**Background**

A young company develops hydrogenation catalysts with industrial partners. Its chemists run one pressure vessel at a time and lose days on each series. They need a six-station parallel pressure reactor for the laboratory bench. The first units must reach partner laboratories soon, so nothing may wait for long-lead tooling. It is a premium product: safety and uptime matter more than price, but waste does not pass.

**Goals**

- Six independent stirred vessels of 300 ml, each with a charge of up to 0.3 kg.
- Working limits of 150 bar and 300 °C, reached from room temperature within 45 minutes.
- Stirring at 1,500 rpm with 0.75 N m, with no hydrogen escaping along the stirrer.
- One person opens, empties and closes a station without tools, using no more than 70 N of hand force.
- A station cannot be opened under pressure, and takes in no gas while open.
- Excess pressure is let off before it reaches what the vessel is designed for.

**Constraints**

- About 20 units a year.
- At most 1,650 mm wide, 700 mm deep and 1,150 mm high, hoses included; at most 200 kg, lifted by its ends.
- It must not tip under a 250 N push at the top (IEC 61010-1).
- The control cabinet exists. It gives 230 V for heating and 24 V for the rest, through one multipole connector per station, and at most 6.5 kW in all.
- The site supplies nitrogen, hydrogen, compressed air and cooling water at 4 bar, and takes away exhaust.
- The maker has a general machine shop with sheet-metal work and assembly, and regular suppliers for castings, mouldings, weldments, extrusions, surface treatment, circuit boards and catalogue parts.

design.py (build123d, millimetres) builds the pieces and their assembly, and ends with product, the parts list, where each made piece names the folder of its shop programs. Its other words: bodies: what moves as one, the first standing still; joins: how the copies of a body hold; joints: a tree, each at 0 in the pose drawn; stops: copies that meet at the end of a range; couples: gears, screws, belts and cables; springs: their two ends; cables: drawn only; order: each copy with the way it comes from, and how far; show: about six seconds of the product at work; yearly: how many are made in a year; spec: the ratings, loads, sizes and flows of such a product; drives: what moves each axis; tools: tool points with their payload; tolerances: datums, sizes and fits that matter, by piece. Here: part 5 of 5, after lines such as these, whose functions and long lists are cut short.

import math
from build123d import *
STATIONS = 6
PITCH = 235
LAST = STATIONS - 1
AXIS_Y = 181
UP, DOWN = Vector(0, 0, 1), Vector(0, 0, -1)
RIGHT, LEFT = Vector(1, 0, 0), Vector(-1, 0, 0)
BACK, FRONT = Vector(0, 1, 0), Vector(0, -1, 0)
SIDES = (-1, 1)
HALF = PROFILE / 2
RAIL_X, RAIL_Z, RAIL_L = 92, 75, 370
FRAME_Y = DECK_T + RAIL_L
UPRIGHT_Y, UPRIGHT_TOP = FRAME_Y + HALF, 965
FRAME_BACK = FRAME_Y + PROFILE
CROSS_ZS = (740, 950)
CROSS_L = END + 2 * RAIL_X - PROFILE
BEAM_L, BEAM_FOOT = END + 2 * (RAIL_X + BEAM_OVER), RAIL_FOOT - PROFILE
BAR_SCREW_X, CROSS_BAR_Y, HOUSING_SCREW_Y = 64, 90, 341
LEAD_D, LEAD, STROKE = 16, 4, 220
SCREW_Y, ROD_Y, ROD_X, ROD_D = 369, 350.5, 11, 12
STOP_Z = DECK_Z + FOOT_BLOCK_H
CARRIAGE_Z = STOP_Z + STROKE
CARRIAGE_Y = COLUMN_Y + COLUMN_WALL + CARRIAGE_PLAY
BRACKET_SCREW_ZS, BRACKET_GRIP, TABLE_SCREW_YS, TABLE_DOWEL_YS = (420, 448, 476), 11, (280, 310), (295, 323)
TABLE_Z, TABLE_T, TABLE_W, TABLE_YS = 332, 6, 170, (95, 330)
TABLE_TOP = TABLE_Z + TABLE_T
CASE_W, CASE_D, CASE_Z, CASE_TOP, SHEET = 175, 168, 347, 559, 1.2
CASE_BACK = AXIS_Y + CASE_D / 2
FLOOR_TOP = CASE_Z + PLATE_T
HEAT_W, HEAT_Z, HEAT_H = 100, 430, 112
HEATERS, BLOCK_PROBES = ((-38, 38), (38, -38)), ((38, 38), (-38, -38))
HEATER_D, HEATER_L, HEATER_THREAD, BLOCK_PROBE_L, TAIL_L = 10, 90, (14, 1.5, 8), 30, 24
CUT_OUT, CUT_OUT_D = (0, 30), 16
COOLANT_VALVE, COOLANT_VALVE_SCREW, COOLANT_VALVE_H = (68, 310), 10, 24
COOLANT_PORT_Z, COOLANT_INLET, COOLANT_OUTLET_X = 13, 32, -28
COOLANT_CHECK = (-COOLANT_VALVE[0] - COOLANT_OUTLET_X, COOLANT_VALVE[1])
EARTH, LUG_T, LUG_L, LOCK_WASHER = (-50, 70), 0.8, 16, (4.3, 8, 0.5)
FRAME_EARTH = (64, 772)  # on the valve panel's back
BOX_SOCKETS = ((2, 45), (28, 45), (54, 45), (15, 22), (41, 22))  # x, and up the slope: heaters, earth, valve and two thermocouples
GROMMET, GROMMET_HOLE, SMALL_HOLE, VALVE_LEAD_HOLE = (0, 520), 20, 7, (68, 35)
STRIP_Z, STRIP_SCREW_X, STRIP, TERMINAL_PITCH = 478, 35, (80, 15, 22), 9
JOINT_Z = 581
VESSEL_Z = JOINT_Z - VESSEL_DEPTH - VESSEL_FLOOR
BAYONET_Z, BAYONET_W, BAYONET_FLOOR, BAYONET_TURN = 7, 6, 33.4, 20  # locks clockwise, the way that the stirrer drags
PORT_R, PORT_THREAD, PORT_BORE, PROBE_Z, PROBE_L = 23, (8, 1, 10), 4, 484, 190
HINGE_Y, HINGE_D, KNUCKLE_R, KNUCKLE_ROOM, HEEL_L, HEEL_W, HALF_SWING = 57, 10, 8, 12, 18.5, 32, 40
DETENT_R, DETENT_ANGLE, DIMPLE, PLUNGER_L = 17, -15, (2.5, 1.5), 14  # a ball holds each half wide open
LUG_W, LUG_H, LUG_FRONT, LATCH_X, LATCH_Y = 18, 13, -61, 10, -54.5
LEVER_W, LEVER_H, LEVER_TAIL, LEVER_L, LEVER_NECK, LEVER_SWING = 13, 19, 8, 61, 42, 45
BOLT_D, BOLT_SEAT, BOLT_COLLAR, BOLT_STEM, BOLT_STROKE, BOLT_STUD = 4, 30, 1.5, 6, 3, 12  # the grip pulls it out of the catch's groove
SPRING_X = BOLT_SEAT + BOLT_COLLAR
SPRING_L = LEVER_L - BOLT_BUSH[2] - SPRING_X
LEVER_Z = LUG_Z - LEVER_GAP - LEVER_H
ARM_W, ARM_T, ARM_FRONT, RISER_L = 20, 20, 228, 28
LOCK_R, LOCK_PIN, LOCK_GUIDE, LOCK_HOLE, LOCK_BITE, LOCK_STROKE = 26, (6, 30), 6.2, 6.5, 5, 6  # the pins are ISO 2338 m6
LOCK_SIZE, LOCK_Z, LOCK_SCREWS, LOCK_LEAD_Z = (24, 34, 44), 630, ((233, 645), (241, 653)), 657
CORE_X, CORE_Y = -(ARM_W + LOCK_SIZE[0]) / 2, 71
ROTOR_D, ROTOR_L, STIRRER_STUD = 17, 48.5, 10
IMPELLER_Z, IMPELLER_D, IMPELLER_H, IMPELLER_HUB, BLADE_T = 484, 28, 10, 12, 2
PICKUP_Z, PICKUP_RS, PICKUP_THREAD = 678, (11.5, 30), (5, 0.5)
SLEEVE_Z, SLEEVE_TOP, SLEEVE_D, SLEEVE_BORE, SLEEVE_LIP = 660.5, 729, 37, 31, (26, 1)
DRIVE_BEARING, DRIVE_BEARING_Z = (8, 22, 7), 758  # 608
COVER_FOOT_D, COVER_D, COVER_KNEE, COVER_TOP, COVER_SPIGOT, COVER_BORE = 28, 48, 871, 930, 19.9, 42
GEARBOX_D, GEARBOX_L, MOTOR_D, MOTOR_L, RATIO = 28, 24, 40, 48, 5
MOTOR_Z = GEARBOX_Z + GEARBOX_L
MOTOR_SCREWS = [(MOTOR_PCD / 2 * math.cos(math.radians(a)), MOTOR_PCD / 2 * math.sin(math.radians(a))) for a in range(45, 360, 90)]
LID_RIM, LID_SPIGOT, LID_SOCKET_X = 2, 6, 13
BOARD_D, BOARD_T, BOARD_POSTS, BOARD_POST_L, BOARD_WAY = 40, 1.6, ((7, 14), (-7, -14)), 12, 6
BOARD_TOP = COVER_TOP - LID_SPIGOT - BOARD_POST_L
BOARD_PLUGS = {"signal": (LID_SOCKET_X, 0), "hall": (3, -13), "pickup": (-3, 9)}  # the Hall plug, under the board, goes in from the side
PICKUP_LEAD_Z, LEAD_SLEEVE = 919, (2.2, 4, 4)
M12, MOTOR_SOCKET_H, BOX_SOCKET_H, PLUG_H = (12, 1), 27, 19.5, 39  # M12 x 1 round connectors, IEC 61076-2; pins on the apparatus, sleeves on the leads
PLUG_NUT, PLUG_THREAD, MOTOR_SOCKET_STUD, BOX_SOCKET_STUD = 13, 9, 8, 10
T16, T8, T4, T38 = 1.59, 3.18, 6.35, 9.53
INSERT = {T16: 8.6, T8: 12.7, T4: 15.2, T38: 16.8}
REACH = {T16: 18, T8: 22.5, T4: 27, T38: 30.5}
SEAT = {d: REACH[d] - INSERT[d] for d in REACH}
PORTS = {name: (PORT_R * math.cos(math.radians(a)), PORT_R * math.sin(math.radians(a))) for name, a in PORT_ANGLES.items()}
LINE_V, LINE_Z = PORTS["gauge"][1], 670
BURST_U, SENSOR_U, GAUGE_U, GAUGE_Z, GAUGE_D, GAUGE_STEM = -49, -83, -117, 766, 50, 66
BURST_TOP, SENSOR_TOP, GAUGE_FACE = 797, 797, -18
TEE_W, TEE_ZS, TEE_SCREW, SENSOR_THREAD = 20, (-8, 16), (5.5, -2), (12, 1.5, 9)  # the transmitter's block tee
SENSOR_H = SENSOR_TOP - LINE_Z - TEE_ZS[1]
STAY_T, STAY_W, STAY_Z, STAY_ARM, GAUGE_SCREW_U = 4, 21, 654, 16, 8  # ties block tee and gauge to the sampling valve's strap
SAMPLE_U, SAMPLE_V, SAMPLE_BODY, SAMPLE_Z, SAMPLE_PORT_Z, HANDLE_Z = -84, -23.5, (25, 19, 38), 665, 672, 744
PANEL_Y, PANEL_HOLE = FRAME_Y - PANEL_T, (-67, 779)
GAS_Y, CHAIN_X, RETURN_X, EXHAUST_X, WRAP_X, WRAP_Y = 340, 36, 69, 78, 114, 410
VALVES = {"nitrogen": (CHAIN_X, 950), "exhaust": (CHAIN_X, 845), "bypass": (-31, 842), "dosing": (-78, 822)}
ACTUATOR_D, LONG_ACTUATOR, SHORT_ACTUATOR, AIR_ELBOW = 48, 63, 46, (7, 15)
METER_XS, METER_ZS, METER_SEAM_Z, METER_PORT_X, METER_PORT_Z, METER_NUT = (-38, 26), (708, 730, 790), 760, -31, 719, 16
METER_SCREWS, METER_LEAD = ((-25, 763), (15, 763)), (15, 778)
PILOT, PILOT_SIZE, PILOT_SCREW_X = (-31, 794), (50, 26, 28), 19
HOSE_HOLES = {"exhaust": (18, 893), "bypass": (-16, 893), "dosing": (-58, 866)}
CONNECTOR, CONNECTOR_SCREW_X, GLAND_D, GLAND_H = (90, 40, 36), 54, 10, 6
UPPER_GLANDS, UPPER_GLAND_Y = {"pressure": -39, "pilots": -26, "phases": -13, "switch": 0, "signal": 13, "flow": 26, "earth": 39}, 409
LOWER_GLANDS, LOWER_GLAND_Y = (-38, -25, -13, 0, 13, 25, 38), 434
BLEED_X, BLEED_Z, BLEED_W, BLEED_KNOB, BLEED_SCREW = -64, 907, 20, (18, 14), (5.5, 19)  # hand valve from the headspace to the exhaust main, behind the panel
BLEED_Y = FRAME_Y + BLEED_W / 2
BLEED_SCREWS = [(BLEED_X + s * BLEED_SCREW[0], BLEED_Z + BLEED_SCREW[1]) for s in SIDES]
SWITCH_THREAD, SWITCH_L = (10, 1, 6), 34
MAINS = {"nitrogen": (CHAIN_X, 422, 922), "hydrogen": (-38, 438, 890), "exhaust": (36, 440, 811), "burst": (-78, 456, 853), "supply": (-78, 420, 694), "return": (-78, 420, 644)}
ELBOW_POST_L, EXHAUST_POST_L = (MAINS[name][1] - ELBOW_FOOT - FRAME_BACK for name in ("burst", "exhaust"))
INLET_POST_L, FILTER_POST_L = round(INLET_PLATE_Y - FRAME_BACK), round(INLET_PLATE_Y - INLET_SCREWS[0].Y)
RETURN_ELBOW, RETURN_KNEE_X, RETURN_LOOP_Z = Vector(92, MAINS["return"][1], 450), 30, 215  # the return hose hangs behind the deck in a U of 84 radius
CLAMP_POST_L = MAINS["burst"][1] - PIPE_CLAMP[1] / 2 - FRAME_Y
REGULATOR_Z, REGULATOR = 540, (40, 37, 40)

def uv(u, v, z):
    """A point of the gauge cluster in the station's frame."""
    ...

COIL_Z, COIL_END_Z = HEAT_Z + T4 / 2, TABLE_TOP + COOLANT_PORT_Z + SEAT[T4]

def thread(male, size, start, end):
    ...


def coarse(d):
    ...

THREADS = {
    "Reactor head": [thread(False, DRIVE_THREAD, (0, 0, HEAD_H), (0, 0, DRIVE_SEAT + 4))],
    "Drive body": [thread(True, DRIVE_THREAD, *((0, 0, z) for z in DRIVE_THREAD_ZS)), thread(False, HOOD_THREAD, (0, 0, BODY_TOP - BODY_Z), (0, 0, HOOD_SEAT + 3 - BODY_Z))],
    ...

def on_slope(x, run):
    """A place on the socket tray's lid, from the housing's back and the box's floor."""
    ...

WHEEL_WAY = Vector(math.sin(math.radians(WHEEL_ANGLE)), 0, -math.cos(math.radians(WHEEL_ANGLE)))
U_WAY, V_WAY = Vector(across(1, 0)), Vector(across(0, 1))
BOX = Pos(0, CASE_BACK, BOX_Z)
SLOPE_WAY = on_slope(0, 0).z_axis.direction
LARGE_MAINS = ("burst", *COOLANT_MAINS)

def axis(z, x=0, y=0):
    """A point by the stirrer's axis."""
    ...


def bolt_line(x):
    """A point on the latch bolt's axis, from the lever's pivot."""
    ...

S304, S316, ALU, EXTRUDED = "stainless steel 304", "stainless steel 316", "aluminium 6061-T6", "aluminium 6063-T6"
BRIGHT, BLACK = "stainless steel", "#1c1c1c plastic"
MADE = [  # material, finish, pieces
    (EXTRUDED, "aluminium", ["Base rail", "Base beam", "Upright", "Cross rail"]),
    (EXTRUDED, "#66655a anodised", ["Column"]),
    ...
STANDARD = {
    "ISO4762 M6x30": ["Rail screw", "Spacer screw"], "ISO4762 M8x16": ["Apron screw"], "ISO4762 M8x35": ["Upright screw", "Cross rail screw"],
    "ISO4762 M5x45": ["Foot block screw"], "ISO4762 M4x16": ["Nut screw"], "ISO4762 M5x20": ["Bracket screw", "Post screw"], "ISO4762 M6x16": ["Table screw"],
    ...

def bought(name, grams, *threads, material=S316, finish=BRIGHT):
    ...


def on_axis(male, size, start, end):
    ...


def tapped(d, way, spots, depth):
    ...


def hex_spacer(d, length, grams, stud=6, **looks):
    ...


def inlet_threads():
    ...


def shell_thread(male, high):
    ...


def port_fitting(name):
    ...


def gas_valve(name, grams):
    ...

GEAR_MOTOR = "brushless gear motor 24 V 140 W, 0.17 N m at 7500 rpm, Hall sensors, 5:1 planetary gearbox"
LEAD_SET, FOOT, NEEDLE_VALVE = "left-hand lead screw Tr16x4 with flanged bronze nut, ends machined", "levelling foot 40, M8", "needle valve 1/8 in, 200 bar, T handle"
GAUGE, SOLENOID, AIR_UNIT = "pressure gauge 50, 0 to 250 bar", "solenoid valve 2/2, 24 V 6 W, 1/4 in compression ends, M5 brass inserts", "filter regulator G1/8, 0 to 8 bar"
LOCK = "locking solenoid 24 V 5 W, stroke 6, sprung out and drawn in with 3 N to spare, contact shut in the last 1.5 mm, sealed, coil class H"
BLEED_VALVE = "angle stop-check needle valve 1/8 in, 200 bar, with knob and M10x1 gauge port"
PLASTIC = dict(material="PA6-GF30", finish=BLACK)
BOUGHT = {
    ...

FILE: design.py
    "Ball plunger": bought("spring ball plunger M6 x 14, 25 N", 2, on_axis(True, coarse(6), 0.4, PLUNGER_L + 0.4)),
    "Nose bush": bought("carbon-graphite bush 8 x 12 x 6, 400 C, shrunk in", 1, material="graphite", finish="#303030 paint"),
    "Latch pivot": bought("shoulder screw ISO 7379 6 x 16, M5", 7, on_axis(True, coarse(5), 0, 9.5)),
    "Latch grip": bought("cylindrical grip 14 x 33, M6 female", 7, on_axis(False, coarse(6), 0, BOLT_STUD + 2), material="bakelite", finish=BLACK),
    "Lock solenoid": bought(LOCK, 150, material="steel C45", finish="blackened steel"), "Lock plunger": bought(LOCK, 30, on_axis(False, coarse(4), 0, 8), material="steel C45", finish="nickel"),
    "Head gasket": bought("silver sealing ring 10 x 16 x 1", 1, material="silver"), "Hood gasket": bought("silver sealing ring 18 x 20.8 x 1", None, material="silver"),
    "Inner magnet rotor": bought("samarium-cobalt magnet rotor 17 x 48, 8 poles, in a welded 316 can", 88, on_axis(False, coarse(6), 0, STIRRER_STUD + 2)),
    "Outer magnet ring": bought("samarium-cobalt ring magnet 26 x 22 x 26, 8 poles", 33, material="magnet", finish="nickel"),
    "Speed pickup": bought("Hall speed sensor M5x0.5, 5 V", 4, on_axis(True, PICKUP_THREAD, SLEEVE_D / 2, PICKUP_RS[0])),
    "Gearbox housing": bought(GEAR_MOTOR, 55, *tapped(3, UP, [(x, y, 0) for x, y in MOTOR_SCREWS], 5.5), material="steel C45", finish="steel"), "Gearbox output": bought(GEAR_MOTOR, 40, material="steel C45", finish="steel"),
    "Motor stator": bought(GEAR_MOTOR, 240, material="steel C45", finish="blackened steel"), "Motor rotor": bought(GEAR_MOTOR, 70, material="steel C45", finish="steel"),
    "Board spacer": hex_spacer(3, BOARD_POST_L, 2, material="brass C360", finish="nickel"),
    "Clamp post": hex_spacer(4, CLAMP_POST_L, 22), "Filter post": hex_spacer(4, FILTER_POST_L, 5), "Elbow post": hex_spacer(6, ELBOW_POST_L, 40, 8), "Inlet post": hex_spacer(6, INLET_POST_L, 50, 8),
    "Exhaust post": hex_spacer(6, EXHAUST_POST_L, 22, 8), "Exhaust end elbow": bought("compression wall elbow 1/4 in", 65),
    "Gauge port": port_fitting("male connector 1/4 in"), "Bored port": port_fitting("bored-through connector 1/8 in"), "Gas port": port_fitting("male connector 1/16 in"), "Fill plug": port_fitting("blanking plug"),
    "Medium thermocouple": bought("type K thermocouple in a 1/8 in well", 12),
    "Sampling valve": bought(NEEDLE_VALVE, 170, finish="#c4b2b2 paint"), "Sampling handle": bought(NEEDLE_VALVE, 18, finish=BLACK),
    "Burst tee": bought("compression tee 1/4 in with tube stub", 40),
    "Sensor tee": bought("block tee 1/4 to 1/8 in, M12x1.5 female branch", 85, on_axis(False, SENSOR_THREAD, TEE_ZS[1], TEE_ZS[1] - SENSOR_THREAD[2] - 1), *tapped(4, FRONT, [(s * TEE_SCREW[0], TEE_W / 2, TEE_SCREW[1]) for s in SIDES], 7.2)),
    "Relief tee": bought("compression tee 1/4 in", 45), "Relief stub tee": bought("compression tee 1/4 in with tube stub", 40),
    "Rupture disc holder": bought("reverse-buckling rupture disc that opens fully on gas and on liquid, in its holder, 1/4 in, 190 bar within 5 %", 150),
    "Pressure transmitter": bought("pressure transmitter 0 to 250 bar, 24 V, 4-20 mA, M12x1.5 with sealing edge", 110, shell_thread(True, SENSOR_H), on_axis(True, SENSOR_THREAD, 0, -SENSOR_THREAD[2])),
    "Gauge case": bought(GAUGE, 130, *tapped(4, FRONT, [(s * GAUGE_SCREW_U, TEE_W / 2, 0) for s in SIDES], 7.2)), "Gauge dial": bought(GAUGE, 3, material=ALU, finish="#e6e6e6 paint"), "Gauge pointer": bought(GAUGE, None, material=ALU, finish="black paint"),
    "Gauge window": bought(GAUGE, 3, material="glass", finish="clear"),
    "Long gas valve": gas_valve("two-stage", 330), "Short gas valve": gas_valve("single-stage", 270),
    "Flow controller": bought("mass flow controller 200 bar, 24 V 3 W, 1/8 in", 600, *tapped(4, FRONT, [(x - METER_PORT_X, PANEL_Y - GAS_Y, z - METER_PORT_Z) for x, z in METER_SCREWS], 7.5), finish="#a9abad paint"),
    "Chain tee": bought("compression tee 1/8 in with tube stub", 24), "Outlet tee": bought("reducing tee 1/8 to 1/16 in with tube stub", 20), "Exhaust elbow": bought("reducing tee 1/8 to 1/16 in with a cap", 26),
    "Chain cross": bought("compression cross 1/8 in with tube stub", 32),
    "Bleed valve": bought(BLEED_VALVE, 110, thread(False, SWITCH_THREAD, RIGHT * BLEED_W / 2, RIGHT * (BLEED_W / 2 - SWITCH_THREAD[2] - 1)), *tapped(4, BACK, [(x - BLEED_X, -BLEED_W / 2, z - BLEED_Z) for x, z in BLEED_SCREWS], 7.5)),
    "Bleed knob": bought(BLEED_VALVE, 12),
    "Pressure switch": bought("diaphragm pressure switch M10x1, opens over 0.3 bar, bears 300 bar, 24 V 1 A, sealed", 50, on_axis(True, SWITCH_THREAD, 0, -SWITCH_THREAD[2])),
    "Check valve": bought("poppet check valve 1/8 in, 200 bar, stub on its outlet", 28), "Nitrogen check valve": bought("poppet check valve 1/8 in, 200 bar, stub on its inlet", 28),
    "Exhaust throttle": bought("throttle check valve 1/8 in, 200 bar, stub on its outlet", 38),
    "Pilot valve block": bought("block of four 3/2 pilot valves, 24 V 1 W each", 75, **PLASTIC),
    "Station connector": bought("surface-mounting connector housing, keyed 46-pole insert, 250 V 10 A, with earth", 190, material="aluminium A380", finish="grey paint"),
    "Gas main elbow": bought("reducing elbow 1/4 to 1/8 in", 30), "Exhaust main elbow": bought("side-outlet elbow 1/4 to 1/16 and 1/8 in", 36),
    "Gas main tee": bought("reducing tee 1/4 to 1/8 in", 40), "Exhaust main tee": bought("side-outlet tee 1/4 to 1/16 and 1/8 in", 46),
    "Relief valve": bought("angle relief valve 1/4 in, 160 bar", 65), "Inlet filter": bought("tee filter 1/4 in, 7 micron", 130, *inlet_threads()), "Inlet check valve": bought("check valve 1/4 in, 200 bar", 85, *inlet_threads()),

    "Large elbow": bought("reducing elbow 3/8 to 1/4 in", 55), "Return elbow": bought("reducing elbow 3/8 to 1/4 in", 55), "End elbow": bought("compression wall elbow 3/8 in", 115), "Large tee": bought("reducing tee 3/8 to 1/4 in", 80),
    "Pipe clamp": bought("two-bolt pipe clamp 9.5, aluminium, 300 C", 50, material=ALU, finish="#2c56b8 anodised"),
    "Air regulator": bought(AIR_UNIT, 160, material="aluminium A380", finish="aluminium"), "Regulator knob": bought(AIR_UNIT, 15, **PLASTIC),
}
PIECES = {name: {"folder": name.lower().replace(" ", "_"), "material": material, "finish": finish, **({"threads": THREADS[name]} if name in THREADS else {})} for material, finish, names in MADE for name in names}
PIECES |= {name: {"bought": size, "finish": BRIGHT} for size, names in STANDARD.items() for name in names} | BOUGHT

# Copies of a piece in one station (or gap, or end of the frame), where there is more than one
EACH = {name: count for count, names in {
    2: ["Base rail", "Rail spacer", "Foot pad", "Foot stem", "Foot lock nut", "Foot slot nut", "Apron screw", "Cross rail", "Cross rail screw", "Mitre gear", "Gear pin", "Coupling screw", "Screw bearing outer", "Screw bearing inner",
        "Nut screw", "Guide rod", "Column shim", "Table screw", "Table dowel", "Cartridge heater", "Block thermocouple", "Bayonet screw", "Cover screw", "Terminal screw", "Box socket", "Box plug", "Ball plunger", "Plunger nut",
        "Neck screw", "Stirrer bush", "Thrust washer", "Drive screw", "Board spacer", "Board screw", "Bored port", "Strap screw", "Long gas valve", "Short gas valve", "Pilot screw", "Connector screw", "Gas main elbow", "Gas main tee",
        "Check valve", "Support screw", "Relief valve", "Clamp post", "Plate screw", "Earth screw", "Earth lug", "Earth lock washer",
        "Base beam", "Beam slot nut", "Beam washer", "Beam bolt", "Ledge slot nut", "Ledge screw", "Lock pin", "Lock screw", "Chain tee", "Bleed screw", "Elbow post", "Filter post"],
    3: ["Gusset slot nut", "Gusset screw", "Bracket screw", "Block post", "Post screw", "Hinge screw", "Gas main", "Large elbow", "Large tee", "Large main", "Large tail", "End elbow", "Pipe clamp"],
    4: ["Rail screw", "Spacer screw", "Deck screw", "Link screw", "Flanged bush", "Foot block screw", "Guide bush", "Table spacer", "Housing bolt", "Front screw", "Back screw", "Panel screw", "Panel grommet",
        "Arm bolt", "Arm dowel", "Motor screw", "Clinch nut", "Service screw", "Coolant valve screw", "Housing washer", "Stay screw", "Inlet screw"],
    5: ["Socket nut", "Stack screw"],
    6: ["Deck slot nut", "Deck bolt", "Side screw", "Rail slot nut", "Pipe clamp screw", "Elbow screw"],
    8: ["Column screw", "Elbow slot nut"],
    10: ["Valve screw"],
}.items() for name in names}


def copies(i, names):
    """Station i's copies: "Guide rod" gives all of them, "Guide rod:2" the second, "Side screw:123" the first three."""
    found = []
    for name, _, picks in (entry.partition(":") for entry in names.split(", ")):
        count = EACH.get(name, 1)
        found += [f"{name}-{i * count + k}" for k in [int(pick, 16) for pick in picks] or range(1, count + 1)]
    return found


def put(i, names, way=None, travel=None):
    """A step of assembly; way is one direction with its travel, or a list of moves from the place outward."""
    step = {"put": [f"{names} {i + 1}"] if names[0] == "@" else copies(i, names)}
    if isinstance(way, list):
        return step | {"path": [list(move) for move in way]}
    return step | ({"from": list(way), "travel": travel} if way else {})


def steps(i, *rows):
    return [entry if isinstance(entry, dict) else put(i, *entry) for entry in rows]


def group(i, name, *rows):
    return {"group": f"{name} {i + 1}", "steps": steps(i, *rows)}


def base_steps(i):
    """A module's rails and gear housing, bolted to the module before it."""
    gusset_nut = [put(0 if i == 0 else 1, "Gusset slot nut:1", FRONT, 320)] * (i in (0, LAST))
    module = group(i, "module", ("Gear housing",), ("Flanged bush:1", [BACK * 12, UP * 40]), ("Flanged bush:2", FRONT, 15), ("Base rail:1", LEFT, 20), ("Rail screw:12", LEFT, 45), ("Base rail:2", RIGHT, 20), ("Rail screw:34", RIGHT, 45),
                   ("Deck slot nut", FRONT, 350), ("Beam slot nut", FRONT, 140), *gusset_nut)
    spacers = steps(i - 1, ("Rail spacer", RIGHT, 30), ("Spacer screw:12", [LEFT * 45, UP * 40])) if i else []
    joined = [put(i, "@module", RIGHT, 30), put(i - 1, "Spacer screw:34", [RIGHT * 45, UP * 40])] if i else [put(i, "@module")]
    return [module, *spacers, *joined]


def beam_steps():
    nuts = lambda names, stations: {"put": [name for i in stations for name in copies(i, names)], "from": list(RIGHT), "travel": BEAM_L}
    rear = group(0, "rear beam", ("Base beam:2",), nuts("Ledge slot nut", range(STATIONS)), nuts("Foot slot nut:2", range(1, STATIONS)))
    return [put(0, "Base beam:1", DOWN, 20), *each(lambda i: steps(i, ("Beam washer", DOWN, 10), ("Beam bolt", DOWN, 50))), rear, put(0, "@rear beam", DOWN, 20), *(put(i, "Ledge screw", UP, 45) for i in range(STATIONS))]


def foot_steps(i):
    in_rail = [("Foot slot nut:2", BACK, 35)] * (i in (0, STATIONS))
    return steps(i, ("Foot slot nut:1", FRONT, 30), *in_rail, ("Foot lock nut", DOWN, 20), ("Foot pad:1, Foot stem:1", DOWN, 30), ("Foot pad:2, Foot stem:2", DOWN, 60))


def deck_steps(i):
    return steps(
        i, ("Mitre gear:1", [BACK * 5, UP * 45]), ("Gear shaft", FRONT, 75), ("Gear pin:1", WHEEL_WAY, 35),
        group(i, "bar", ("Cross bar",), ("Flanged bush:3", FRONT, 15)),
        group(i, "shaft", ("Wheel shaft",), ("@bar", BACK, 240), ("Slip coupling", BACK, 25), ("Coupling screw:1", WHEEL_WAY, 15)),
        ("@shaft", [FRONT * 25, UP * 50]), ("Coupling screw:2", WHEEL_WAY, 15), ("Deck", UP, 20), ("Deck bolt:3456", UP, 20), ("Deck screw", UP, 20))


def apron_steps(i):
    link = steps(i - 1, ("Link strip", UP, 50), ("Link screw", UP, 15)) if i else []
    return [*steps(i, ("Apron", FRONT, 120), ("Deck bolt:12", UP, 20)), *link]


def lift_steps(i):
    return steps(
        i, group(i, "carriage", ("Carriage",), ("Guide bush:12", DOWN, 25), ("Guide bush:34", UP, 25)),
        group(i, "top", ("Top block",), ("Flanged bush:4", DOWN, 15)),
        group(i, "bracket", ("Lift bracket",), ("Stop nut", UP, 10), ("Stop screw", UP, 20)),
        group(i, "lift", ("Foot block",), ("Screw bearing outer:1, Screw bearing inner:1", DOWN, 25), ("Bearing spacer", UP, 80), ("Screw bearing outer:2, Screw bearing inner:2", UP, 15), ("Guide rod", UP, 25), ("@carriage", UP, 270),
              ("Lead screw, Lead nut", UP, 600), ("Nut screw", UP, 200), ("Gear shim", DOWN, 25), ("Mitre gear:2", DOWN, 25), ("Gear pin:2", FRONT, 45), ("Column", UP, 600), ("Column screw:34", BACK, 20),
              ("Column shim:1", DOWN, 45), ("Column screw:12", FRONT, 20), ("@top", UP, 40), ("Column screw:78", BACK, 20), ("Column shim:2", UP, 20), ("Column screw:56", FRONT, 20), ("@bracket", FRONT, 20), ("Bracket screw", FRONT, 80)),
        ("@lift", UP, 30), ("Foot block screw", DOWN, 52), ("Apron screw", FRONT, 30), ("Wheel key", WHEEL_WAY, 15), ("Handwheel", FRONT, 40), ("Wheel screw", FRONT, 20))


def block_steps(i):
    return steps(
        i, group(i, "block", ("Heating block",), ("Bayonet screw:1", LEFT, 20), ("Bayonet screw:2", RIGHT, 20), ("Cooling coil", DOWN, 15), ("Coil plate", DOWN, 15), ("Insulating jacket", UP, 125), ("Insulating base", DOWN, 15),
                 ("Block post", DOWN, 40), ("Cartridge heater", DOWN, 120), ("Block thermocouple, Thermal cut-out", DOWN, 60)),
        group(i, "back", ("Housing back",), ("Clinch nut:12", FRONT, 10)),
        group(i, "tray", ("Socket tray",), ("Clinch nut:34", [FRONT * 5, UP * 15, BACK * 20]), ("Grommet", BACK, 70), ("Tray grommet", DOWN, 10), ("Socket plate", SLOPE_WAY, 15),
              ("Heater socket, Earth socket, Valve socket, Box socket", SLOPE_WAY, 15), ("Socket nut", [SLOPE_WAY * -10, BACK * 80])),
        group(i, "unit", ("Floor plate",), ("Earth lock washer:1", UP, 10), ("Earth lug:1", UP, 10), ("Earth screw:1", UP, 15), ("@block", UP, 20), ("Post screw", DOWN, 30), ("Service cover", DOWN, 15), ("Service screw", DOWN, 15),
              ("Housing front", FRONT, 20), ("Front screw:12", FRONT, 15), ("Top frame", UP, 30), ("Front screw:34", FRONT, 15), ("Charge label", FRONT, 10),
              ("@back", [BACK * 3, UP * 220]), ("Back screw:12", BACK, 15), ("Insulating lid", UP, 25), ("Housing hood", UP, 220), ("Housing side", LEFT, 15), ("Side screw:123", LEFT, 15), ("Side screw:456", RIGHT, 15),
              ("@tray", BACK, 30), ("Back screw:34", BACK, 70), ("Terminal strip", [BACK * 2, UP * 10, BACK * 70]), ("Terminal screw", BACK, 70), ("Box cover", BACK, 70), ("Cover screw", BACK, 15),
              ("Coolant valve, Coolant valve coil", DOWN, 25), ("Coolant check valve", DOWN, 25), ("Table spacer", DOWN, 15), ("Lift table", DOWN, 15), ("Housing washer", DOWN, 10), ("Housing bolt", DOWN, 40), ("Coolant valve screw", DOWN, 20)),
        ("@unit", FRONT, 400), ("Table dowel", [DOWN * 30, FRONT * 400]), ("Table screw", [DOWN * 30, FRONT * 400]))


def reactor_steps(i):
    names = ("Heater plug", "Earth plug", "Valve plug", "Box plug:1", "Box plug:2")
    plugs = [(names[k], [SLOPE_WAY * (PLUG_THREAD + 1), RIGHT * (100 - BOX_SOCKETS[k][0]), FRONT * 30, UP * 500]) for k in (0, 3, 1, 4, 2)]
    twist = {"turn": {"at": list(axis(JOINT_Z, i * PITCH)), "axis": list(UP), "angle": BAYONET_TURN}}
    return steps(
        i, group(i, "hood", ("Pressure hood",), ("Stirrer bush:2", DOWN, 65)),
        group(i, "hinge", ("Hinge plate",), ("Heel stop", DOWN, 15)),
        group(i, "head", ("Drive body",), ("Nose bush", DOWN, 12), ("Stirrer bush:1", UP, 25), ("Thrust washer:1", UP, 20), ("Hood gasket", UP, 20), ("Inner magnet rotor", UP, 20), ("Stirrer shaft", DOWN, 100),
              ("Thrust washer:2", UP, 15), ("@hood", UP, 65),
              ("Head gasket", DOWN, 110), ("Reactor head", DOWN, 130), ("Impeller", DOWN, 20), ("Back-up ring", DOWN, 110), ("Head seal", DOWN, 110), ("@hinge", BACK, 30), ("Hinge screw", UP, 20),
              ("Gauge port", [UP * 8, V_WAY * 40]), ("Bored port:1", [UP * 8, U_WAY * 40]), ("Bored port:2", [UP * 8, U_WAY * -40]), ("Gas port", [UP * 8, U_WAY * 40]), ("Fill plug", [UP * 8, V_WAY * -40]),
              ("Vessel", DOWN, 110), group(i, "catch", ("Right clamp",), ("Catch stud", FRONT, 15)), ("@catch", RIGHT, 60), ("Left clamp", LEFT, 60), ("Hinge shim", RIGHT, 40),
              group(i, "pin", ("Clamp pin",), ("Hinge washer", UP, 55)), ("@pin", DOWN, 60), ("Hinge nut", UP, 20), ("Ball plunger", UP, 20), ("Plunger nut", UP, 15),
              group(i, "lock", ("Lock bar",), ("Lock pin", UP, 35)), ("@lock", UP, 30), ("Medium thermocouple", UP, 250),
              ("Latch lever", FRONT, 25), ("Latch washer", FRONT, 25), ("Latch pivot", DOWN, 110), ("Latch bolt", RIGHT, 50), ("Latch spring", RIGHT, 50), ("Latch bush", RIGHT, 30), ("Latch grip", RIGHT, 20)),
        group(i, "reactor", ("Neck holder",), ("Arm dowel:12", UP, 15), ("Column cap", UP, 15), ("Head arm", UP, 15), ("Arm bolt:12", UP, 40), ("@head", -V_WAY, 120), ("Neck cap", -V_WAY, 50), ("Valve strap", -V_WAY, 40), ("Neck screw", -V_WAY, 40),
              ("Lock solenoid, Lock plunger", LEFT, 40), ("Lock screw", LEFT, 40), ("Lock bar screw", DOWN, 20), ("Dip tube", UP, 250), ("Gauge feed", UP, 120), ("Sampling valve, Sampling handle", -U_WAY, 50), ("Sample spout", -U_WAY, 15),
              ("Burst tee", -U_WAY, 100), ("Sensor tee", -U_WAY, 80), ("Rupture disc holder", UP, 80), ("Pressure transmitter", UP, 120), ("Gauge tube", -U_WAY, 30), ("Gauge case, Gauge dial, Gauge pointer, Gauge window", UP, 110),
              ("Gauge stay", DOWN, 130), ("Strap screw", -V_WAY, 40), ("Stay screw", V_WAY, 20)),
        put(i, "@reactor", UP, 260) | twist, ("Arm dowel:34", UP, 40), ("Arm bolt:34", UP, 40), ("Gas capillary", UP, 120), *plugs)


def frame_steps():
    upright = lambda k, way: steps(k, group(k, "upright", ("Upright",), ("Gusset slot nut:23", DOWN, 120)), ("@upright", way, 40), ("Upright screw", BACK, 55), ("Gusset", way, 20), ("Gusset screw", way, 20))
    nuts = [name for i in range(STATIONS) for name in copies(i, "Rail slot nut" + ", Strip slot nut" * (i < LAST))]
    return [*upright(0, LEFT), *steps(0, ("Cross rail", BACK, 50), ("Cross rail screw", LEFT, 50)), {"put": nuts, "from": list(RIGHT), "travel": CROSS_L + 20},
            *upright(1, RIGHT), put(1, "Cross rail screw", RIGHT, 50), *steps(0, ("Regulator slot nut", UP, 440), ("Elbow slot nut", UP, 350), ("Air regulator, Regulator knob", BACK, 20), ("Regulator screw", BACK, 55)),
            put(0, "End cap", UP, 15), put(1, "End cap", UP, 15)]


def panel_steps(i):
    out = INSERT[T8] + 1
    way = [UP * (INSERT[T16] + 1), *([FRONT * 4, RIGHT * 90, FRONT * 58] if i == LAST else [FRONT * 62]), UP * 330]
    return steps(
        i, group(i, "link", ("Chain tee:2",), ("Hydrogen link", LEFT, 15)),
        group(i, "dosing", ("Short gas valve:2",), ("Meter inlet", DOWN, 15)),
        group(i, "panel", ("Valve panel",), ("Panel grommet", BACK, 10)),
        group(i, "piping", ("Long gas valve:2",), ("Chain cross", DOWN, 15), ("Chain tee:1", DOWN, 15), ("Outlet tee", DOWN, 15), ("Check valve:1", LEFT, 15), ("Bypass tube", LEFT, 15), ("Short gas valve:1", UP, 90),
              ("Check valve:2", LEFT, 15), ("Meter outlet", LEFT, 70), ("Flow controller", [DOWN * out, BACK * 80]), ("@dosing", LEFT, 60), ("@link", UP, 40), ("Exhaust arch", UP, 60),
              ("Nitrogen feed", [RIGHT * out, FRONT * 120]), ("Exhaust throttle", [DOWN * out, RIGHT * 40]), ("Exhaust elbow", [DOWN * out, RIGHT * 40]), ("@panel", BACK, 20), ("Valve screw:3456789A", BACK, 15), ("Exhaust capillary", RIGHT, 100)),
        ("@piping", way), ("Panel screw", FRONT, 120), ("Long gas valve:1", [UP * out, LEFT * 30, FRONT * 120]), ("Valve screw:12", BACK, 50),
        group(i, "bleed", ("Bleed valve, Bleed knob",), ("Pressure switch", RIGHT, 15), ("Bleed inlet", DOWN, 15)), ("@bleed", BACK, 60), ("Bleed screw", FRONT, 20),
        ("Earth lock washer:2", BACK, 40), ("Earth lug:2", BACK, 40), ("Earth screw:2", BACK, 45), ("Pilot valve block", BACK, 60), ("Pilot screw", BACK, 60), ("Station connector", BACK, 20), ("Connector screw", BACK, 60),
        *([("Clamp post", BACK, 80), ("Clamp strip", BACK, 60), ("Strip screw", BACK, 60)] if i < LAST else []))


def main_steps():
    """The mains are made up on the bench from the left end, and hung from behind."""
    gas = []
    for i in range(STATIONS):
        k, kind = (i - 1, "tee") if i else (0, "elbow")
        hydrogen, rest = (put(i, "Gas main:2", RIGHT, 20), [put(i, "Gas main:13", RIGHT, 20)]) if i < LAST else (put(0, "Hydrogen tail", RIGHT, 20), [])
        gas += [put(k, f"Gas main {kind}:2", RIGHT, 20), hydrogen, put(i, "Main support", RIGHT, PITCH), put(k, f"Gas main {kind}:1, Exhaust main {kind}", RIGHT, 20),
                put(i, "Nitrogen check valve", UP, 20), *rest]
    gas += steps(0, ("Relief stub tee, Relief tee", RIGHT, 20), ("Nitrogen riser, Hydrogen riser", UP, 20), ("Relief valve", UP, 20), ("Inlet filter, Inlet check valve", RIGHT, 20), ("Exhaust tail", RIGHT, 20), ("Exhaust end elbow", RIGHT, 20))
    gas += [put(i, "Bleed outlet", DOWN, 15) for i in range(STATIONS)]
    order = [put(0, "Exhaust post", BACK, 20), group(0, "gas mains", *gas), put(0, "@gas mains", BACK, 110), *(put(i, "Support screw", FRONT, 20) for i in range(STATIONS)),
             put(0, "Elbow post, Inlet post, Filter post", BACK, 60)]
    for k, name in enumerate(LARGE_MAINS, 1):
        run = [step for i in range(LAST) for step in steps(i, (f"Large main:{k}", RIGHT, 20), (f"Pipe clamp:{k}", RIGHT, 110), (f"Large tee:{k}", RIGHT, 20))]
        order += [group(0, f"{name} main", (f"Large elbow:{k}",), *run, (f"Large tail:{k}", RIGHT, 20), (f"End elbow:{k}", RIGHT, 20)), put(0, f"@{name} main", BACK, 60),
                  *(put(i, f"Pipe clamp screw:{2 * k - 1}{2 * k}", BACK, 40) for i in range(LAST))]
    return order + steps(0, ("Elbow screw", BACK, 60), ("Inlet plate", BACK, 50), ("Lower inlet screw, Upper inlet screw, Inlet screw", BACK, 50), ("Rating plate", [FRONT * 6, DOWN * 130, BACK * 150]), ("Plate screw", FRONT, 15))


def return_steps(i):
    return steps(i, group(i, "return", ("Return riser",), ("Return elbow", RIGHT, 20)), ("@return", BACK, 120))


def drive_steps(i):
    return steps(
        i, group(i, "motor", ("Gearbox housing, Gearbox output, Motor stator, Motor rotor",), ("Motor flange", DOWN, 30), ("Motor screw", DOWN, 30), ("Drive shaft", DOWN, 20), ("Drive screw:2", FRONT, 20)),
        group(i, "lid", ("Motor lid",), ("Motor socket, Signal socket", UP, 15), ("Board spacer", DOWN, 15), ("Speed board", DOWN, 15), ("Board screw", DOWN, 15)),
        group(i, "bell", ("Magnet bell",), ("Outer magnet ring", DOWN, 40)),
        group(i, "drive", ("Lantern",), ("Drive bearing outer, Drive bearing inner", UP, 35), ("Motor cover", UP, 30), ("Stack screw:3", FRONT, 20), ("Lead sleeve", BACK, 10), ("@motor", UP, 210), ("Stack screw:4", BACK, 15), ("@lid", UP, 30), ("Stack screw:5", BACK, 15),
              ("@bell", DOWN, 40), ("Drive screw:1", FRONT, 25), ("Drive sleeve", DOWN, 60), ("Stack screw:2", FRONT, 15), ("Speed pickup", BACK, 20)),
        ("@drive", UP, 350), ("Stack screw:1", [BACK * 8, LEFT * 90]), ("Motor plug, Signal plug, Top plug", UP, 200), ("Burst tube", UP, 220), ("Hydrogen loop", UP, 120), ("Nitrogen loop", UP, 70))


def each(maker):
    return [entry for i in range(STATIONS) for entry in maker(i)]


BODIES = {
    "stirrer": "Gearbox output, Drive shaft, Drive screw, Drive bearing inner, Magnet bell, Outer magnet ring, Inner magnet rotor, Stirrer shaft, Impeller",
    "motor": "Motor rotor",
    "wheel": "Handwheel, Wheel screw, Wheel key, Wheel shaft, Slip coupling, Coupling screw, Gear shaft, Mitre gear:1, Gear pin:1",
    "screw": "Lead screw, Mitre gear:2, Gear pin:2, Gear shim, Screw bearing inner, Bearing spacer",
    "lift": "Carriage, Lead nut, Nut screw, Guide bush, Lift bracket, Bracket screw, Stop screw, Stop nut, Lift table, Table screw, Table dowel, Table spacer, Housing washer, Housing bolt, Floor plate, Earth screw:1, Earth lug:1, Earth lock washer:1, Block post, Post screw, Heating block, "
            "Cartridge heater, Block thermocouple, Thermal cut-out, Bayonet screw, Cooling coil, Coil plate, Insulating base, Insulating jacket, Insulating lid, Top frame, Housing front, Charge label, Housing back, Housing hood, Housing side, Front screw, Side screw, Back screw, "
            "Socket tray, Clinch nut, Box cover, Cover screw, Grommet, Tray grommet, Terminal strip, Terminal screw, Socket plate, Heater socket, Earth socket, Valve socket, Box socket, Socket nut, "
            "Heater plug, Earth plug, Valve plug, Box plug, Service cover, Service screw, Coolant valve, Coolant valve coil, Coolant check valve, Coolant valve screw, Return riser, Return elbow",
    "left clamp": "Left clamp, Latch pivot, Latch washer",
    "right clamp": "Right clamp, Catch stud",
    "latch": "Latch lever, Latch bush, Latch spring",
    "bolt": "Latch bolt, Latch grip",
    "lock": "Lock plunger, Lock bar, Lock pin, Lock bar screw",
    "vessel": "Vessel",
    "sampling": "Sampling handle",
    "bleed": "Bleed knob",
}
JOINS = {
    "press": ["Flanged bush:12 / Gear housing", "Flanged bush:3 / Cross bar", "Flanged bush:4 / Top block", "Guide bush / Carriage", "Table dowel / Lift bracket", "Arm dowel:12 / Neck holder", "Arm dowel:34 / Top block",
              "Gear pin:1 / Gear shaft, Mitre gear:1", "Gear pin:2 / Lead screw, Mitre gear:2", "Clinch nut:12 / Housing back", "Clinch nut:34 / Socket tray",
              "Nose bush, Stirrer bush:1 / Drive body", "Stirrer bush:2 / Pressure hood", "Drive bearing inner / Drive shaft", "Lead sleeve / Motor cover", "Lock pin / Lock bar",
              "Gauge dial / Gauge case, Gauge pointer", "Gauge window / Gauge case"],  # the gauge comes whole, and its pointer turns
    "glue": ["Outer magnet ring / Magnet bell", "Charge label / Housing front"],
    # Each "crimp" is a twin-ferrule compression joint: a nut swages the ferrules onto the tube, and undoes the joint again
    "crimp": ["Cooling coil / Coolant valve, Coolant check valve", "Return riser / Coolant check valve, Return elbow", "Bleed inlet / Chain cross, Bleed valve", "Bleed outlet / Bleed valve",
              "Medium thermocouple / Bored port:1", "Dip tube / Bored port:2, Sampling valve", "Sample spout / Sampling valve", "Gauge feed / Gauge port, Burst tee", "Burst tee / Sensor tee, Rupture disc holder", "Sensor tee / Gauge tube",
              "Gauge tube / Gauge case", "Burst tube / Rupture disc holder", "Gas capillary / Gas port, Outlet tee", "Chain cross / Long gas valve:2, Chain tee:1, Check valve:1", "Chain tee:1 / Outlet tee, Check valve:2", "Check valve:2 / Meter outlet",
              "Bypass tube / Check valve:1, Short gas valve:1", "Flow controller / Meter outlet, Meter inlet", "Short gas valve:2 / Meter inlet, Hydrogen link", "Chain tee:2 / Short gas valve:1, Hydrogen link, Hydrogen loop",
              "Nitrogen feed / Outlet tee, Long gas valve:1", "Nitrogen loop / Long gas valve:1, Nitrogen check valve", "Exhaust arch / Long gas valve:2, Exhaust throttle", "Exhaust elbow / Exhaust throttle, Exhaust capillary"],
}
END_JOINS = ["Relief stub tee / Nitrogen riser, Inlet filter", "Relief tee / Hydrogen tail, Hydrogen riser, Inlet check valve", "Relief valve:1 / Nitrogen riser", "Relief valve:2 / Hydrogen riser", "Exhaust tail / Exhaust end elbow",
             *(f"Large tail:{k} / End elbow:{k}" for k in (1, 2, 3))]
BRANCHES = [  # a main's fitting, its branch, its tubes and its tail
    ("Gas main {}:1", "Nitrogen check valve", "Gas main:1", "Relief stub tee"), ("Gas main {}:2", "Hydrogen loop", "Gas main:2", "Hydrogen tail"), ("Exhaust main {}", "Exhaust capillary, Bleed outlet", "Gas main:3", "Exhaust tail"),
    ("Large {}:1", "Burst tube", "Large main:1", "Large tail:1"), ("Large {}:2", None, "Large main:2", "Large tail:2"), ("Large {}:3", None, "Large main:3", "Large tail:3"),
]


def pairs(i, entries, kind):
    return [[a, b, kind] for entry in entries for left, right in [entry.split(" / ")] for a in copies(i, left) for b in copies(i, right)]


def joins(i):
    found = [join for kind, entries in JOINS.items() for join in pairs(i, entries, kind)]
    for fitting, branch, tube, tail in BRANCHES:
        tubes_in = (copies(i, branch) if branch else []) + (copies(i - 1, tube) if i else []) + (copies(i, tube) if i < LAST else copies(0, tail))
        found += [[copies(max(i - 1, 0), fitting.format("tee" if i else "elbow"))[0], other, "crimp"] for other in tubes_in]
    if i < LAST:
        return found + pairs(i, [f"Pipe clamp:{k} / Large main:{k}" for k in (1, 2, 3)], "clamp")
    caps = [join for k in (0, 1) for join in pairs(k, ["End cap / Upright"], "press")]
    return found + pairs(0, END_JOINS, "crimp") + caps + pairs(0, ["Regulator knob / Air regulator"], "press")  # the knob comes with the regulator, turns to set it and locks when pushed in


WHEEL_TURNS = STROKE / LEAD * 360


def joints(i):
    n = i + 1

    def joint(name, kind, point, way, on="frame", **more):
        return {"name": f"{name} {n}", "type": kind, "on": on, "moves": f"{name} {n}", "at": list(Vector(point) + RIGHT * i * PITCH), "axis": list(way), **more}

    pulled = {f"bolt {n}": BOLT_STROKE}
    unlatched = pulled | {f"latch {n}": -LEVER_SWING, f"lock {n}": LOCK_STROKE}
    opened = unlatched | {f"left clamp {n}": -HALF_SWING, f"right clamp {n}": HALF_SWING}
    return [
        joint("stirrer", "hinge", axis(DRIVE_BEARING_Z), DOWN),  # clockwise from above, which tightens the shaft's two threads
        joint("motor", "hinge", axis(MOTOR_Z), DOWN),
        joint("wheel", "hinge", (0, CROSS_BAR_Y, RAIL_Z), BACK, range=[-WHEEL_TURNS, 0], after=opened),  # with the clamp shut the coupling slips
        joint("screw", "hinge", (0, SCREW_Y, STOP_Z), UP),
        joint("lift", "slide", (0, ROD_Y, CARRIAGE_Z), UP, range=[-STROKE, 0]),
        joint("left clamp", "hinge", axis(JOINT_Z, 0, HINGE_Y), UP, range=[-HALF_SWING, 0], after=unlatched, holds_by=copies(i, "Ball plunger:1, Left clamp")),
        joint("right clamp", "hinge", axis(JOINT_Z, 0, HINGE_Y), UP, range=[0, HALF_SWING], after=unlatched, holds_by=copies(i, "Ball plunger:2, Right clamp")),
        joint("latch", "hinge", axis(LEVER_Z, -LATCH_X, LATCH_Y), UP, f"left clamp {n}", range=[-LEVER_SWING, 0], after=pulled, holds_by=copies(i, "Latch bolt, Catch stud")),
        joint("bolt", "slide", bolt_line(BOLT_SEAT), RIGHT, f"latch {n}", range=[0, BOLT_STROKE]),
        joint("lock", "slide", axis(LOCK_Z, CORE_X, CORE_Y), UP, range=[0, LOCK_STROKE]),
        joint("vessel", "hinge", axis(VESSEL_Z), UP, f"lift {n}", range=[0, BAYONET_TURN]),  # turned back, it is lifted out of the lowered block by hand
        joint("sampling", "hinge", uv(SAMPLE_U, SAMPLE_V, HANDLE_Z), UP, holds_by=copies(i, "Sampling valve, Sampling handle")),  # the stem is a screw of a few turns, held by its packing
        joint("bleed", "hinge", (BLEED_X, BLEED_Y, BLEED_Z), FRONT, holds_by=copies(i, "Bleed valve, Bleed knob")),  # likewise
    ]


def stops(i):
    ends = [("lift", -STROKE, "Carriage, Foot block"), ("lift", 0, "Stop screw, Column"), ("left clamp", -HALF_SWING, "Left clamp, Heel stop"), ("right clamp", HALF_SWING, "Right clamp, Heel stop"),
            ("latch", 0, "Latch lever, Right clamp"), ("latch", -LEVER_SWING, "Latch lever, Left clamp"), ("bolt", 0, "Latch bolt, Latch lever"), ("bolt", BOLT_STROKE, "Latch bolt, Latch bush"),
            ("lock", 0, "Lock plunger, Lock solenoid"), ("lock", LOCK_STROKE, "Lock plunger, Lock solenoid"), ("vessel", 0, "Vessel, Bayonet screw:1"), ("vessel", BAYONET_TURN, "Vessel, Bayonet screw:1")]
    return [{"joint": f"{name} {i + 1}", "at": value, "between": copies(i, pair)} for name, value, pair in ends]


def springs(i):
    seat = lambda body, x: [f"{body} {i + 1}", list(bolt_line(x) + RIGHT * i * PITCH)]
    return [{"copy": f"Latch spring-{i + 1}", "from": seat("bolt", SPRING_X), "to": seat("latch", SPRING_X + SPRING_L)}]


def couples(i):
    n = i + 1
    return [{"follows": f"motor {n}", "drive": f"stirrer {n}", "ratio": RATIO, "between": copies(i, "Motor rotor, Gearbox output"), "unit": True},
            {"follows": f"screw {n}", "drive": f"wheel {n}", "ratio": 1, "between": copies(i, "Mitre gear:21")},
            {"follows": f"lift {n}", "drive": f"screw {n}", "ratio": LEAD / 360, "between": copies(i, "Lead nut, Lead screw"), "left": True, "unit": True}]


def drives(i):
    return [{"joint": f"stirrer {i + 1}", "by": copies(i, "Motor stator, Motor rotor"), "rated": 0.75, "peak": 0.75, "speed": 9000, "brake": False},  # motor and gearbox give 0.76 N m; the coupling carries that when hot, and slips at about 0.9
            {"joint": f"lock {i + 1}", "by": copies(i, "Lock solenoid, Lock plunger"), "rated": 3, "peak": 3, "speed": 60, "brake": False}]


def all_move(seconds, steady=False, **values):
    return {"move": {f"{name.replace('_', ' ')} {i + 1}": value for name, value in values.items() for i in range(STATIONS)}, "seconds": seconds, "steady": steady}


# The cabinet (400 V three-phase, 16 A; PLC, drivers, relays, stop button) is left out; a keyed multipole lead joins it to each station connector.
# Rails, a station:
#   230 V, 3.5 A   30 mA residual-current breaker, heater contactor, fuse and solid-state relay -> heater socket -> terminal strip -> thermal cut-out -> two 400 W cartridges
#   earth          station connector -> lug on the valve panel; the heater plug's own earth pin, and earth socket -> terminal strip -> lug on the housing's floor
#   24 V, 8 A      brushless driver, 10 A peak -> motor socket -> the motor's three phases; no brake
#   24 V, 0.1 A    signal socket -> speed board (5 V) -> Hall sensors and speed pickup, buffered back to the driver and a PLC counter
#   24 V, 0.6 A    PLC outputs -> coolant valve (valve socket), four pilot valves, flow controller; transmitter on a 4-20 mA input
#   24 V, 0.2 A    PLC output, given only while the transmitter reads no pressure -> pressure switch, open over 0.3 bar -> lock solenoid; without power the clamp stays locked
#   type K inputs  block control and overheat trip (the two box sockets), medium
# The stop button drops the heater contactor, the driver's enable and the pilot valves, so that the gas valves spring shut.
# The bleed valve then lets the headspace down by hand, into the exhaust main.
# The lock's contact, shut only while both pins lie in the heels, is wired in the feed of the nitrogen, dosing and bypass pilots: no gas enters with the clamp open.
# Pressures: working 150 bar at most, supply relief 160 (176 at full flow), rupture disc 190 (180.5 to 199.5), vessel and clamp 200; every gas path into or out of a station has its check valve.
# Site lines join the open ends, which are screwed to the right upright: nitrogen, hydrogen, air and coolant in; exhaust, rupture collector, relief valves and coolant out.
GREY, DARK, HOSE, GREEN_YELLOW, GLASS_SILK = "#b4b4b4 plastic", "black rubber", "#dcdcdc plastic", "green-yellow silicone", "white glass fibre"
ARCH_Z, SLACK_Z, LOOM_Y, STUB_L = 1028, 508, AXIS_Y + 73, 38


def cable(i, d, finish, *corners, riding=0, radius=None):
    """A cable or hose through corners, bent at this radius or a little over three diameters; its first corners may ride on the lift."""
    corners = [Vector(corner) + RIGHT * i * PITCH for corner in corners]
    ways = [(b - a).normalized() for a, b in zip(corners, corners[1:])]
    body = lambda k: f"lift {i + 1}" if k < riding else "frame"
    through = [[body(0), corners[0], ways[0]]]
    for k, (into, out) in enumerate(zip(ways, ways[1:]), 1):
        tangent = (radius or 3.3 * d) * math.tan(math.radians(into.get_angle(out)) / 2)
        through += [[body(k), corners[k] - into * tangent, into], [body(k), corners[k] + out * tangent, out]]
    return {"d": d, "finish": finish, "through": [[name, list(point), list(way)] for name, point, way in [*through, [body(len(ways)), corners[-1], ways[-1]]]]}


def gland(name, z):
    """The last run down into the station connector."""
    return [(UPPER_GLANDS[name], UPPER_GLAND_Y, height) for height in (z, CROSS_ZS[0] + CONNECTOR[2] / 2)]


def lower_gland(k, z):
    return [(LOWER_GLANDS[k], LOWER_GLAND_Y, height) for height in (z, CROSS_ZS[0] - CONNECTOR[2] / 2)]


def drive_cables(i):
    plug, socket, motor = COVER_TOP + LID_RIM + MOTOR_SOCKET_H + PLUG_H, COVER_TOP - LID_SPIGOT, MOTOR_Z + MOTOR_L
    sensor, probe, (x, y) = uv(SENSOR_U, LINE_V, SENSOR_TOP + PLUG_H), uv(*PORTS["probe"], PROBE_Z + PROBE_L), BOARD_PLUGS["pickup"]
    hall_x, hall_y = BOARD_PLUGS["hall"]
    return [
        *(cable(i, 4.5, GREY, axis(plug, UPPER_GLANDS[name]), axis(ARCH_Z, UPPER_GLANDS[name]), *gland(name, UPRIGHT_TOP + 15)) for name in ("phases", "signal")),
        cable(i, 4.5, GREY, axis(socket, -LID_SOCKET_X), axis(motor, -LID_SOCKET_X)),
        cable(i, 4, GREY, axis(socket, *BOARD_PLUGS["signal"]), axis(BOARD_TOP, *BOARD_PLUGS["signal"])),
        cable(i, 1, GREY, axis(motor, hall_x, hall_y + 12), *(axis(BOARD_TOP - BOARD_T - 2, hall_x, hall_y + run) for run in (12, 2))),  # a flat lead
        cable(i, 2, DARK, axis(PICKUP_Z, 0, PICKUP_RS[1]), axis(PICKUP_Z, 0, 38), axis(710, 0, 34), axis(PICKUP_LEAD_Z, 0, 32), axis(PICKUP_LEAD_Z, 0, 19), axis(PICKUP_LEAD_Z, x, y), axis(BOARD_TOP, x, y)),
        cable(i, 4, GREY, sensor, sensor + UP * 36, (-114, 300, 870), (-114, UPPER_GLAND_Y, 870), *gland("pressure", 790)),
        cable(i, 2.5, GREY, probe, probe + UP * 34, (-45, 235, 708), (LOWER_GLANDS[0], 320, 665), *lower_gland(0, 665)),
        cable(i, 3.5, GREY, (UPPER_GLANDS["pilots"], FRAME_Y + PILOT_SIZE[1], PILOT[1] + 9), *gland("pilots", PILOT[1] + 9)),
        cable(i, 3.5, GREY, (METER_LEAD[0], PANEL_Y - 3, METER_LEAD[1]), (METER_LEAD[0], FRAME_Y + 10, METER_LEAD[1]), *gland("flow", METER_LEAD[1])),
        cable(i, 2.5, GREEN_YELLOW, *((x, FRAME_Y + 2, FRAME_EARTH[1]) for x in (FRAME_EARTH[0] - LUG_L, UPPER_GLANDS["earth"])), *gland("earth", 776)),
    ]


def lock_cables(i):
    """Side by side: the lock's two-core leads for coil and contact, and the pressure switch's two wires."""
    switch_x, found = BLEED_X + BLEED_W / 2 + SWITCH_L, []
    for side in (-1.25, 1.25):
        z, top = LOCK_LEAD_Z + side, BLEED_Z + side
        lock = [(CORE_X, ARM_FRONT + LOCK_SIZE[1], z), (CORE_X, 280, z), (LOWER_GLANDS[0], 325, z), (LOWER_GLANDS[0], 400, z), *((x, y - side, height) for x, y, height in lower_gland(1, z))]
        switch = [(switch_x, BLEED_Y, top), (switch_x + 10, BLEED_Y, top), *((x, y + side, height) for x, y, height in ((switch_x + 10, 404, top), (switch_x + 10, 404, 850), *gland("switch", 800)))]
        found += [cable(i, 2.4, GREY, *lock), cable(i, 2, GREY, *switch)]
    return found


def block_cables(i):
    """Wires leave the block downward, rise behind the lagging and pass the grommet into the socket box."""
    on_lid = lambda k, height: (BOX * on_slope(*BOX_SOCKETS[k]) * Pos(0, 0, height)).position
    into = lambda k: [on_lid(k, -20), on_lid(k, SHEET - BOX_SOCKET_STUD)]
    tail = lambda x, y, z: [axis(HEAT_Z - TAIL_L, x, y), axis(z, x, y), *[axis(z, x / 3, 10)] * (y < 0)]
    loom = lambda x, z, row, back: [(x, LOOM_Y + 3.5 * row, z), *((x, y, GROMMET[1] + 1.5 - 3.5 * row) for y in (LOOM_Y + 3.5 * row, back))]
    terminal = lambda k, back: [(TERMINAL_PITCH * k, y, STRIP_Z) for y in (back, CASE_BACK + SHEET + STRIP[1] - 3)]
    strip_top = lambda x: [(x, CASE_BACK + 10, STRIP_Z + STRIP[2] / 2 + rise) for rise in (0, 14)]
    poles = [(CUT_OUT, -2, 385, -3), (HEATERS[0], -2, 392, -2), (HEATERS[0], 2, 392, -1), (HEATERS[1], -2, 392, 1), (HEATERS[1], 2, 392, 2), (CUT_OUT, 2, 385, 3)]
    inside = [
        *((2, GLASS_SILK, *tail(x + side, y, z), *loom(2.1 * k, z, 0, 304), *terminal(k, 304)) for (x, y), side, z, k in poles),
        (2, GREEN_YELLOW, axis(FLOOR_TOP + 2, EARTH[0] + LUG_L, EARTH[1]), *loom(0, FLOOR_TOP + 2, 1, 296), *terminal(0, 296)),
        (2, GLASS_SILK, *tail(*BLOCK_PROBES[1], 378), *loom(-3, 378, 1, 276), (-14, 286, 530), *into(3)),
        (2, GLASS_SILK, *tail(*BLOCK_PROBES[0], 378), *loom(3, 378, 1, 276), (36, 288, 520), *into(4)),
        (4, GREY, *strip_top(-25), (-25, 306, 532), *into(0)),
        (3, GREEN_YELLOW, *strip_top(25), (25, 306, 520), *into(1)),
        (3, GREY, *((*COOLANT_VALVE, z) for z in (TABLE_TOP + COOLANT_VALVE_H + 20, 410)), *((VALVE_LEAD_HOLE[0], CASE_BACK + VALVE_LEAD_HOLE[1], z) for z in (440, 500)), *into(2)),
    ]
    tip = SHEET + BOX_SOCKET_H + PLUG_H
    lanes = sorted(range(len(BOX_SOCKETS)), key=lambda k: BOX_SOCKETS[k][0])
    return [*(cable(i, *wire, riding=len(wire)) for wire in inside),
            *(cable(i, 4, GREY, on_lid(k, tip), on_lid(k, tip + 22), (36 + 6 * n, 322, 650), (36 + 6 * n, 352, 645), (36 + 6 * n, 352, SLACK_Z), (36 + 6 * n, LOWER_GLAND_Y, SLACK_Z),
                    *lower_gland(n + 2, 690), riding=4) for n, k in enumerate(lanes))]

def hoses(i):
    """Pilot air; 1/4 in PFA for the cold supply, and a corrugated stainless hose DN6 with tube ends for the return, which carries steam."""
    (x, y), legs = COOLANT_VALVE, [end + DOWN * REACH[T4] for end in (RETURN_ELBOW, Vector(MAINS["return"]))]
    port, top = TABLE_TOP + COOLANT_PORT_Z, PILOT[1] + PILOT_SIZE[2] / 2
    tee = [(MAINS["supply"][0], y, MAINS["supply"][2]) for y in (476, MAINS["supply"][1] + SEAT[T4])]
    through = lambda name: [(HOSE_HOLES[name][0], y, HOSE_HOLES[name][1]) for y in (325, 388)]
    routes = {
        "nitrogen": [(52, 330, 972), (52, 408, 972), (52, 408, 925), (40, 396, 900), (40, 396, 826), (-42, 396, 826), (-42, 396, top)],
        "exhaust": [*through("exhaust"), (18, 388, 840), (-20, 388, 840), (-20, 388, top)],
        "bypass": [*through("bypass"), (-16, 388, 865), (-31, 388, 840), (-31, 388, top)],
        "dosing": [*through("dosing"), (HOSE_HOLES["dosing"][0], 388, 845), (-52, 388, 825), (-52, 388, top)],
    }
    air = []
    for name, (valve_x, z) in VALVES.items():
        elbow = Vector(valve_x, GAS_Y - (LONG_ACTUATOR if valve_x == CHAIN_X else SHORT_ACTUATOR) - AIR_ELBOW[0], z + AIR_ELBOW[1])
        air += [cable(i, 4, DARK, elbow, elbow + UP * STUB_L), cable(i, 3, HOSE, elbow + UP * STUB_L, elbow + UP * (STUB_L + 20), *routes[name])]
    inlet, outlet, rail = PILOT[0] + PILOT_SIZE[0] / 2, PILOT[0] - PILOT_SIZE[0] / 2 + PITCH, CROSS_ZS[0] + HALF + 3
    supply = ([(outlet, 386, PILOT[1]), (outlet - 14, 380, PILOT[1]), (outlet - 14, 380, rail), (56, 390, rail), (56, 390, PILOT[1])] if i < LAST else
              [(84, FRAME_BACK + REGULATOR[1], REGULATOR_Z + 10), (84, 456, REGULATOR_Z + 10), (68, 456, PILOT[1]), (68, 386, PILOT[1])])
    return [
        *air, cable(i, 4, HOSE, *supply, (inlet, 386, PILOT[1])),
        cable(i, T4, HOSE, (x, y + COOLANT_INLET - INSERT[T4], port), (x, 402, port), (22, 402, port), (22, 402, 190), (-22, 402, 190), (-22, 402, 420), (-58, 476, 600), *tee, riding=3),
        cable(i, 9, BRIGHT, legs[0], *((leg.X, leg.Y, RETURN_LOOP_Z) for leg in legs), legs[1], riding=1, radius=(legs[0].X - legs[1].X) / 2 - 1),
    ]


CABLES = [*each(drive_cables), *each(lock_cables), *each(block_cables), *each(hoses)]

product = {
    "name": "Six-station parallel pressure reactor",
    "yearly": 20,
    "pieces": PIECES,
    "bodies": {"frame": [], **{f"{name} {i + 1}": copies(i, members) for i in range(STATIONS) for name, members in BODIES.items()}},
    "joins": each(joins),
    "joints": each(joints),
    "stops": each(stops),
    "couples": each(couples),
    "springs": each(springs),
    "drives": each(drives),
    "tools": [{"on": f"{name}-{i + 1}", "at": list(axis(IMPELLER_Z, i * PITCH)), "payload_kg": kg} for i in range(STATIONS) for name, kg in (("Impeller", 0), ("Vessel", 0.3))],  # the vessel carries the charge
    "cables": CABLES,
    "order": [*each(base_steps), *beam_steps(), *each(foot_steps), *foot_steps(STATIONS), *each(deck_steps), *each(apron_steps), *each(lift_steps), *each(block_steps), *each(reactor_steps), *frame_steps(), *each(panel_steps), *main_steps(),
              *each(return_steps), *each(drive_steps)],
    "show": [all_move(2, True, stirrer=1440, sampling=360), all_move(0.3, lock=LOCK_STROKE, bolt=BOLT_STROKE), all_move(0.4, latch=-LEVER_SWING), all_move(0.6, bolt=0, left_clamp=-HALF_SWING, right_clamp=HALF_SWING),
             all_move(2.5, wheel=-WHEEL_TURNS), all_move(0.4, vessel=BAYONET_TURN)],
    "tolerances": {name: {"features": [{"at": [0, y - origin, TABLE_T / 2], "size": "H7", "position": 0.015} for y in TABLE_DOWEL_YS]}
                   for name, origin in (("Lift table", AXIS_Y), ("Lift bracket", CARRIAGE_Y))},  # two round dowels join them
    "spec": {
        "grams": 155000,
        "volts": 230, "watts": STATIONS * 960,
        "hot": {name: 300 for i in range(STATIONS) for name in copies(i, "Cartridge heater")},
        "flows": [{"of": "water", "bar": 4, "bore": 3, **{end: [s * COOLANT_CHECK[0], COOLANT_CHECK[1], COIL_END_Z + 2] for end, s in (("in", -1), ("out", 1))}}],
        "loads": [{"in": f"Vessel-{i + 1}", "bar": 200} for i in range(STATIONS)],
        "work": [{"drive": f"wheel {i + 1}", "by": "hand", "out": f"lift {i + 1}", "travel": STROKE, "newtons": 530} for i in range(STATIONS)],  # the weight of block unit and vessel, and 420 N to press the O-ring in
    },
}
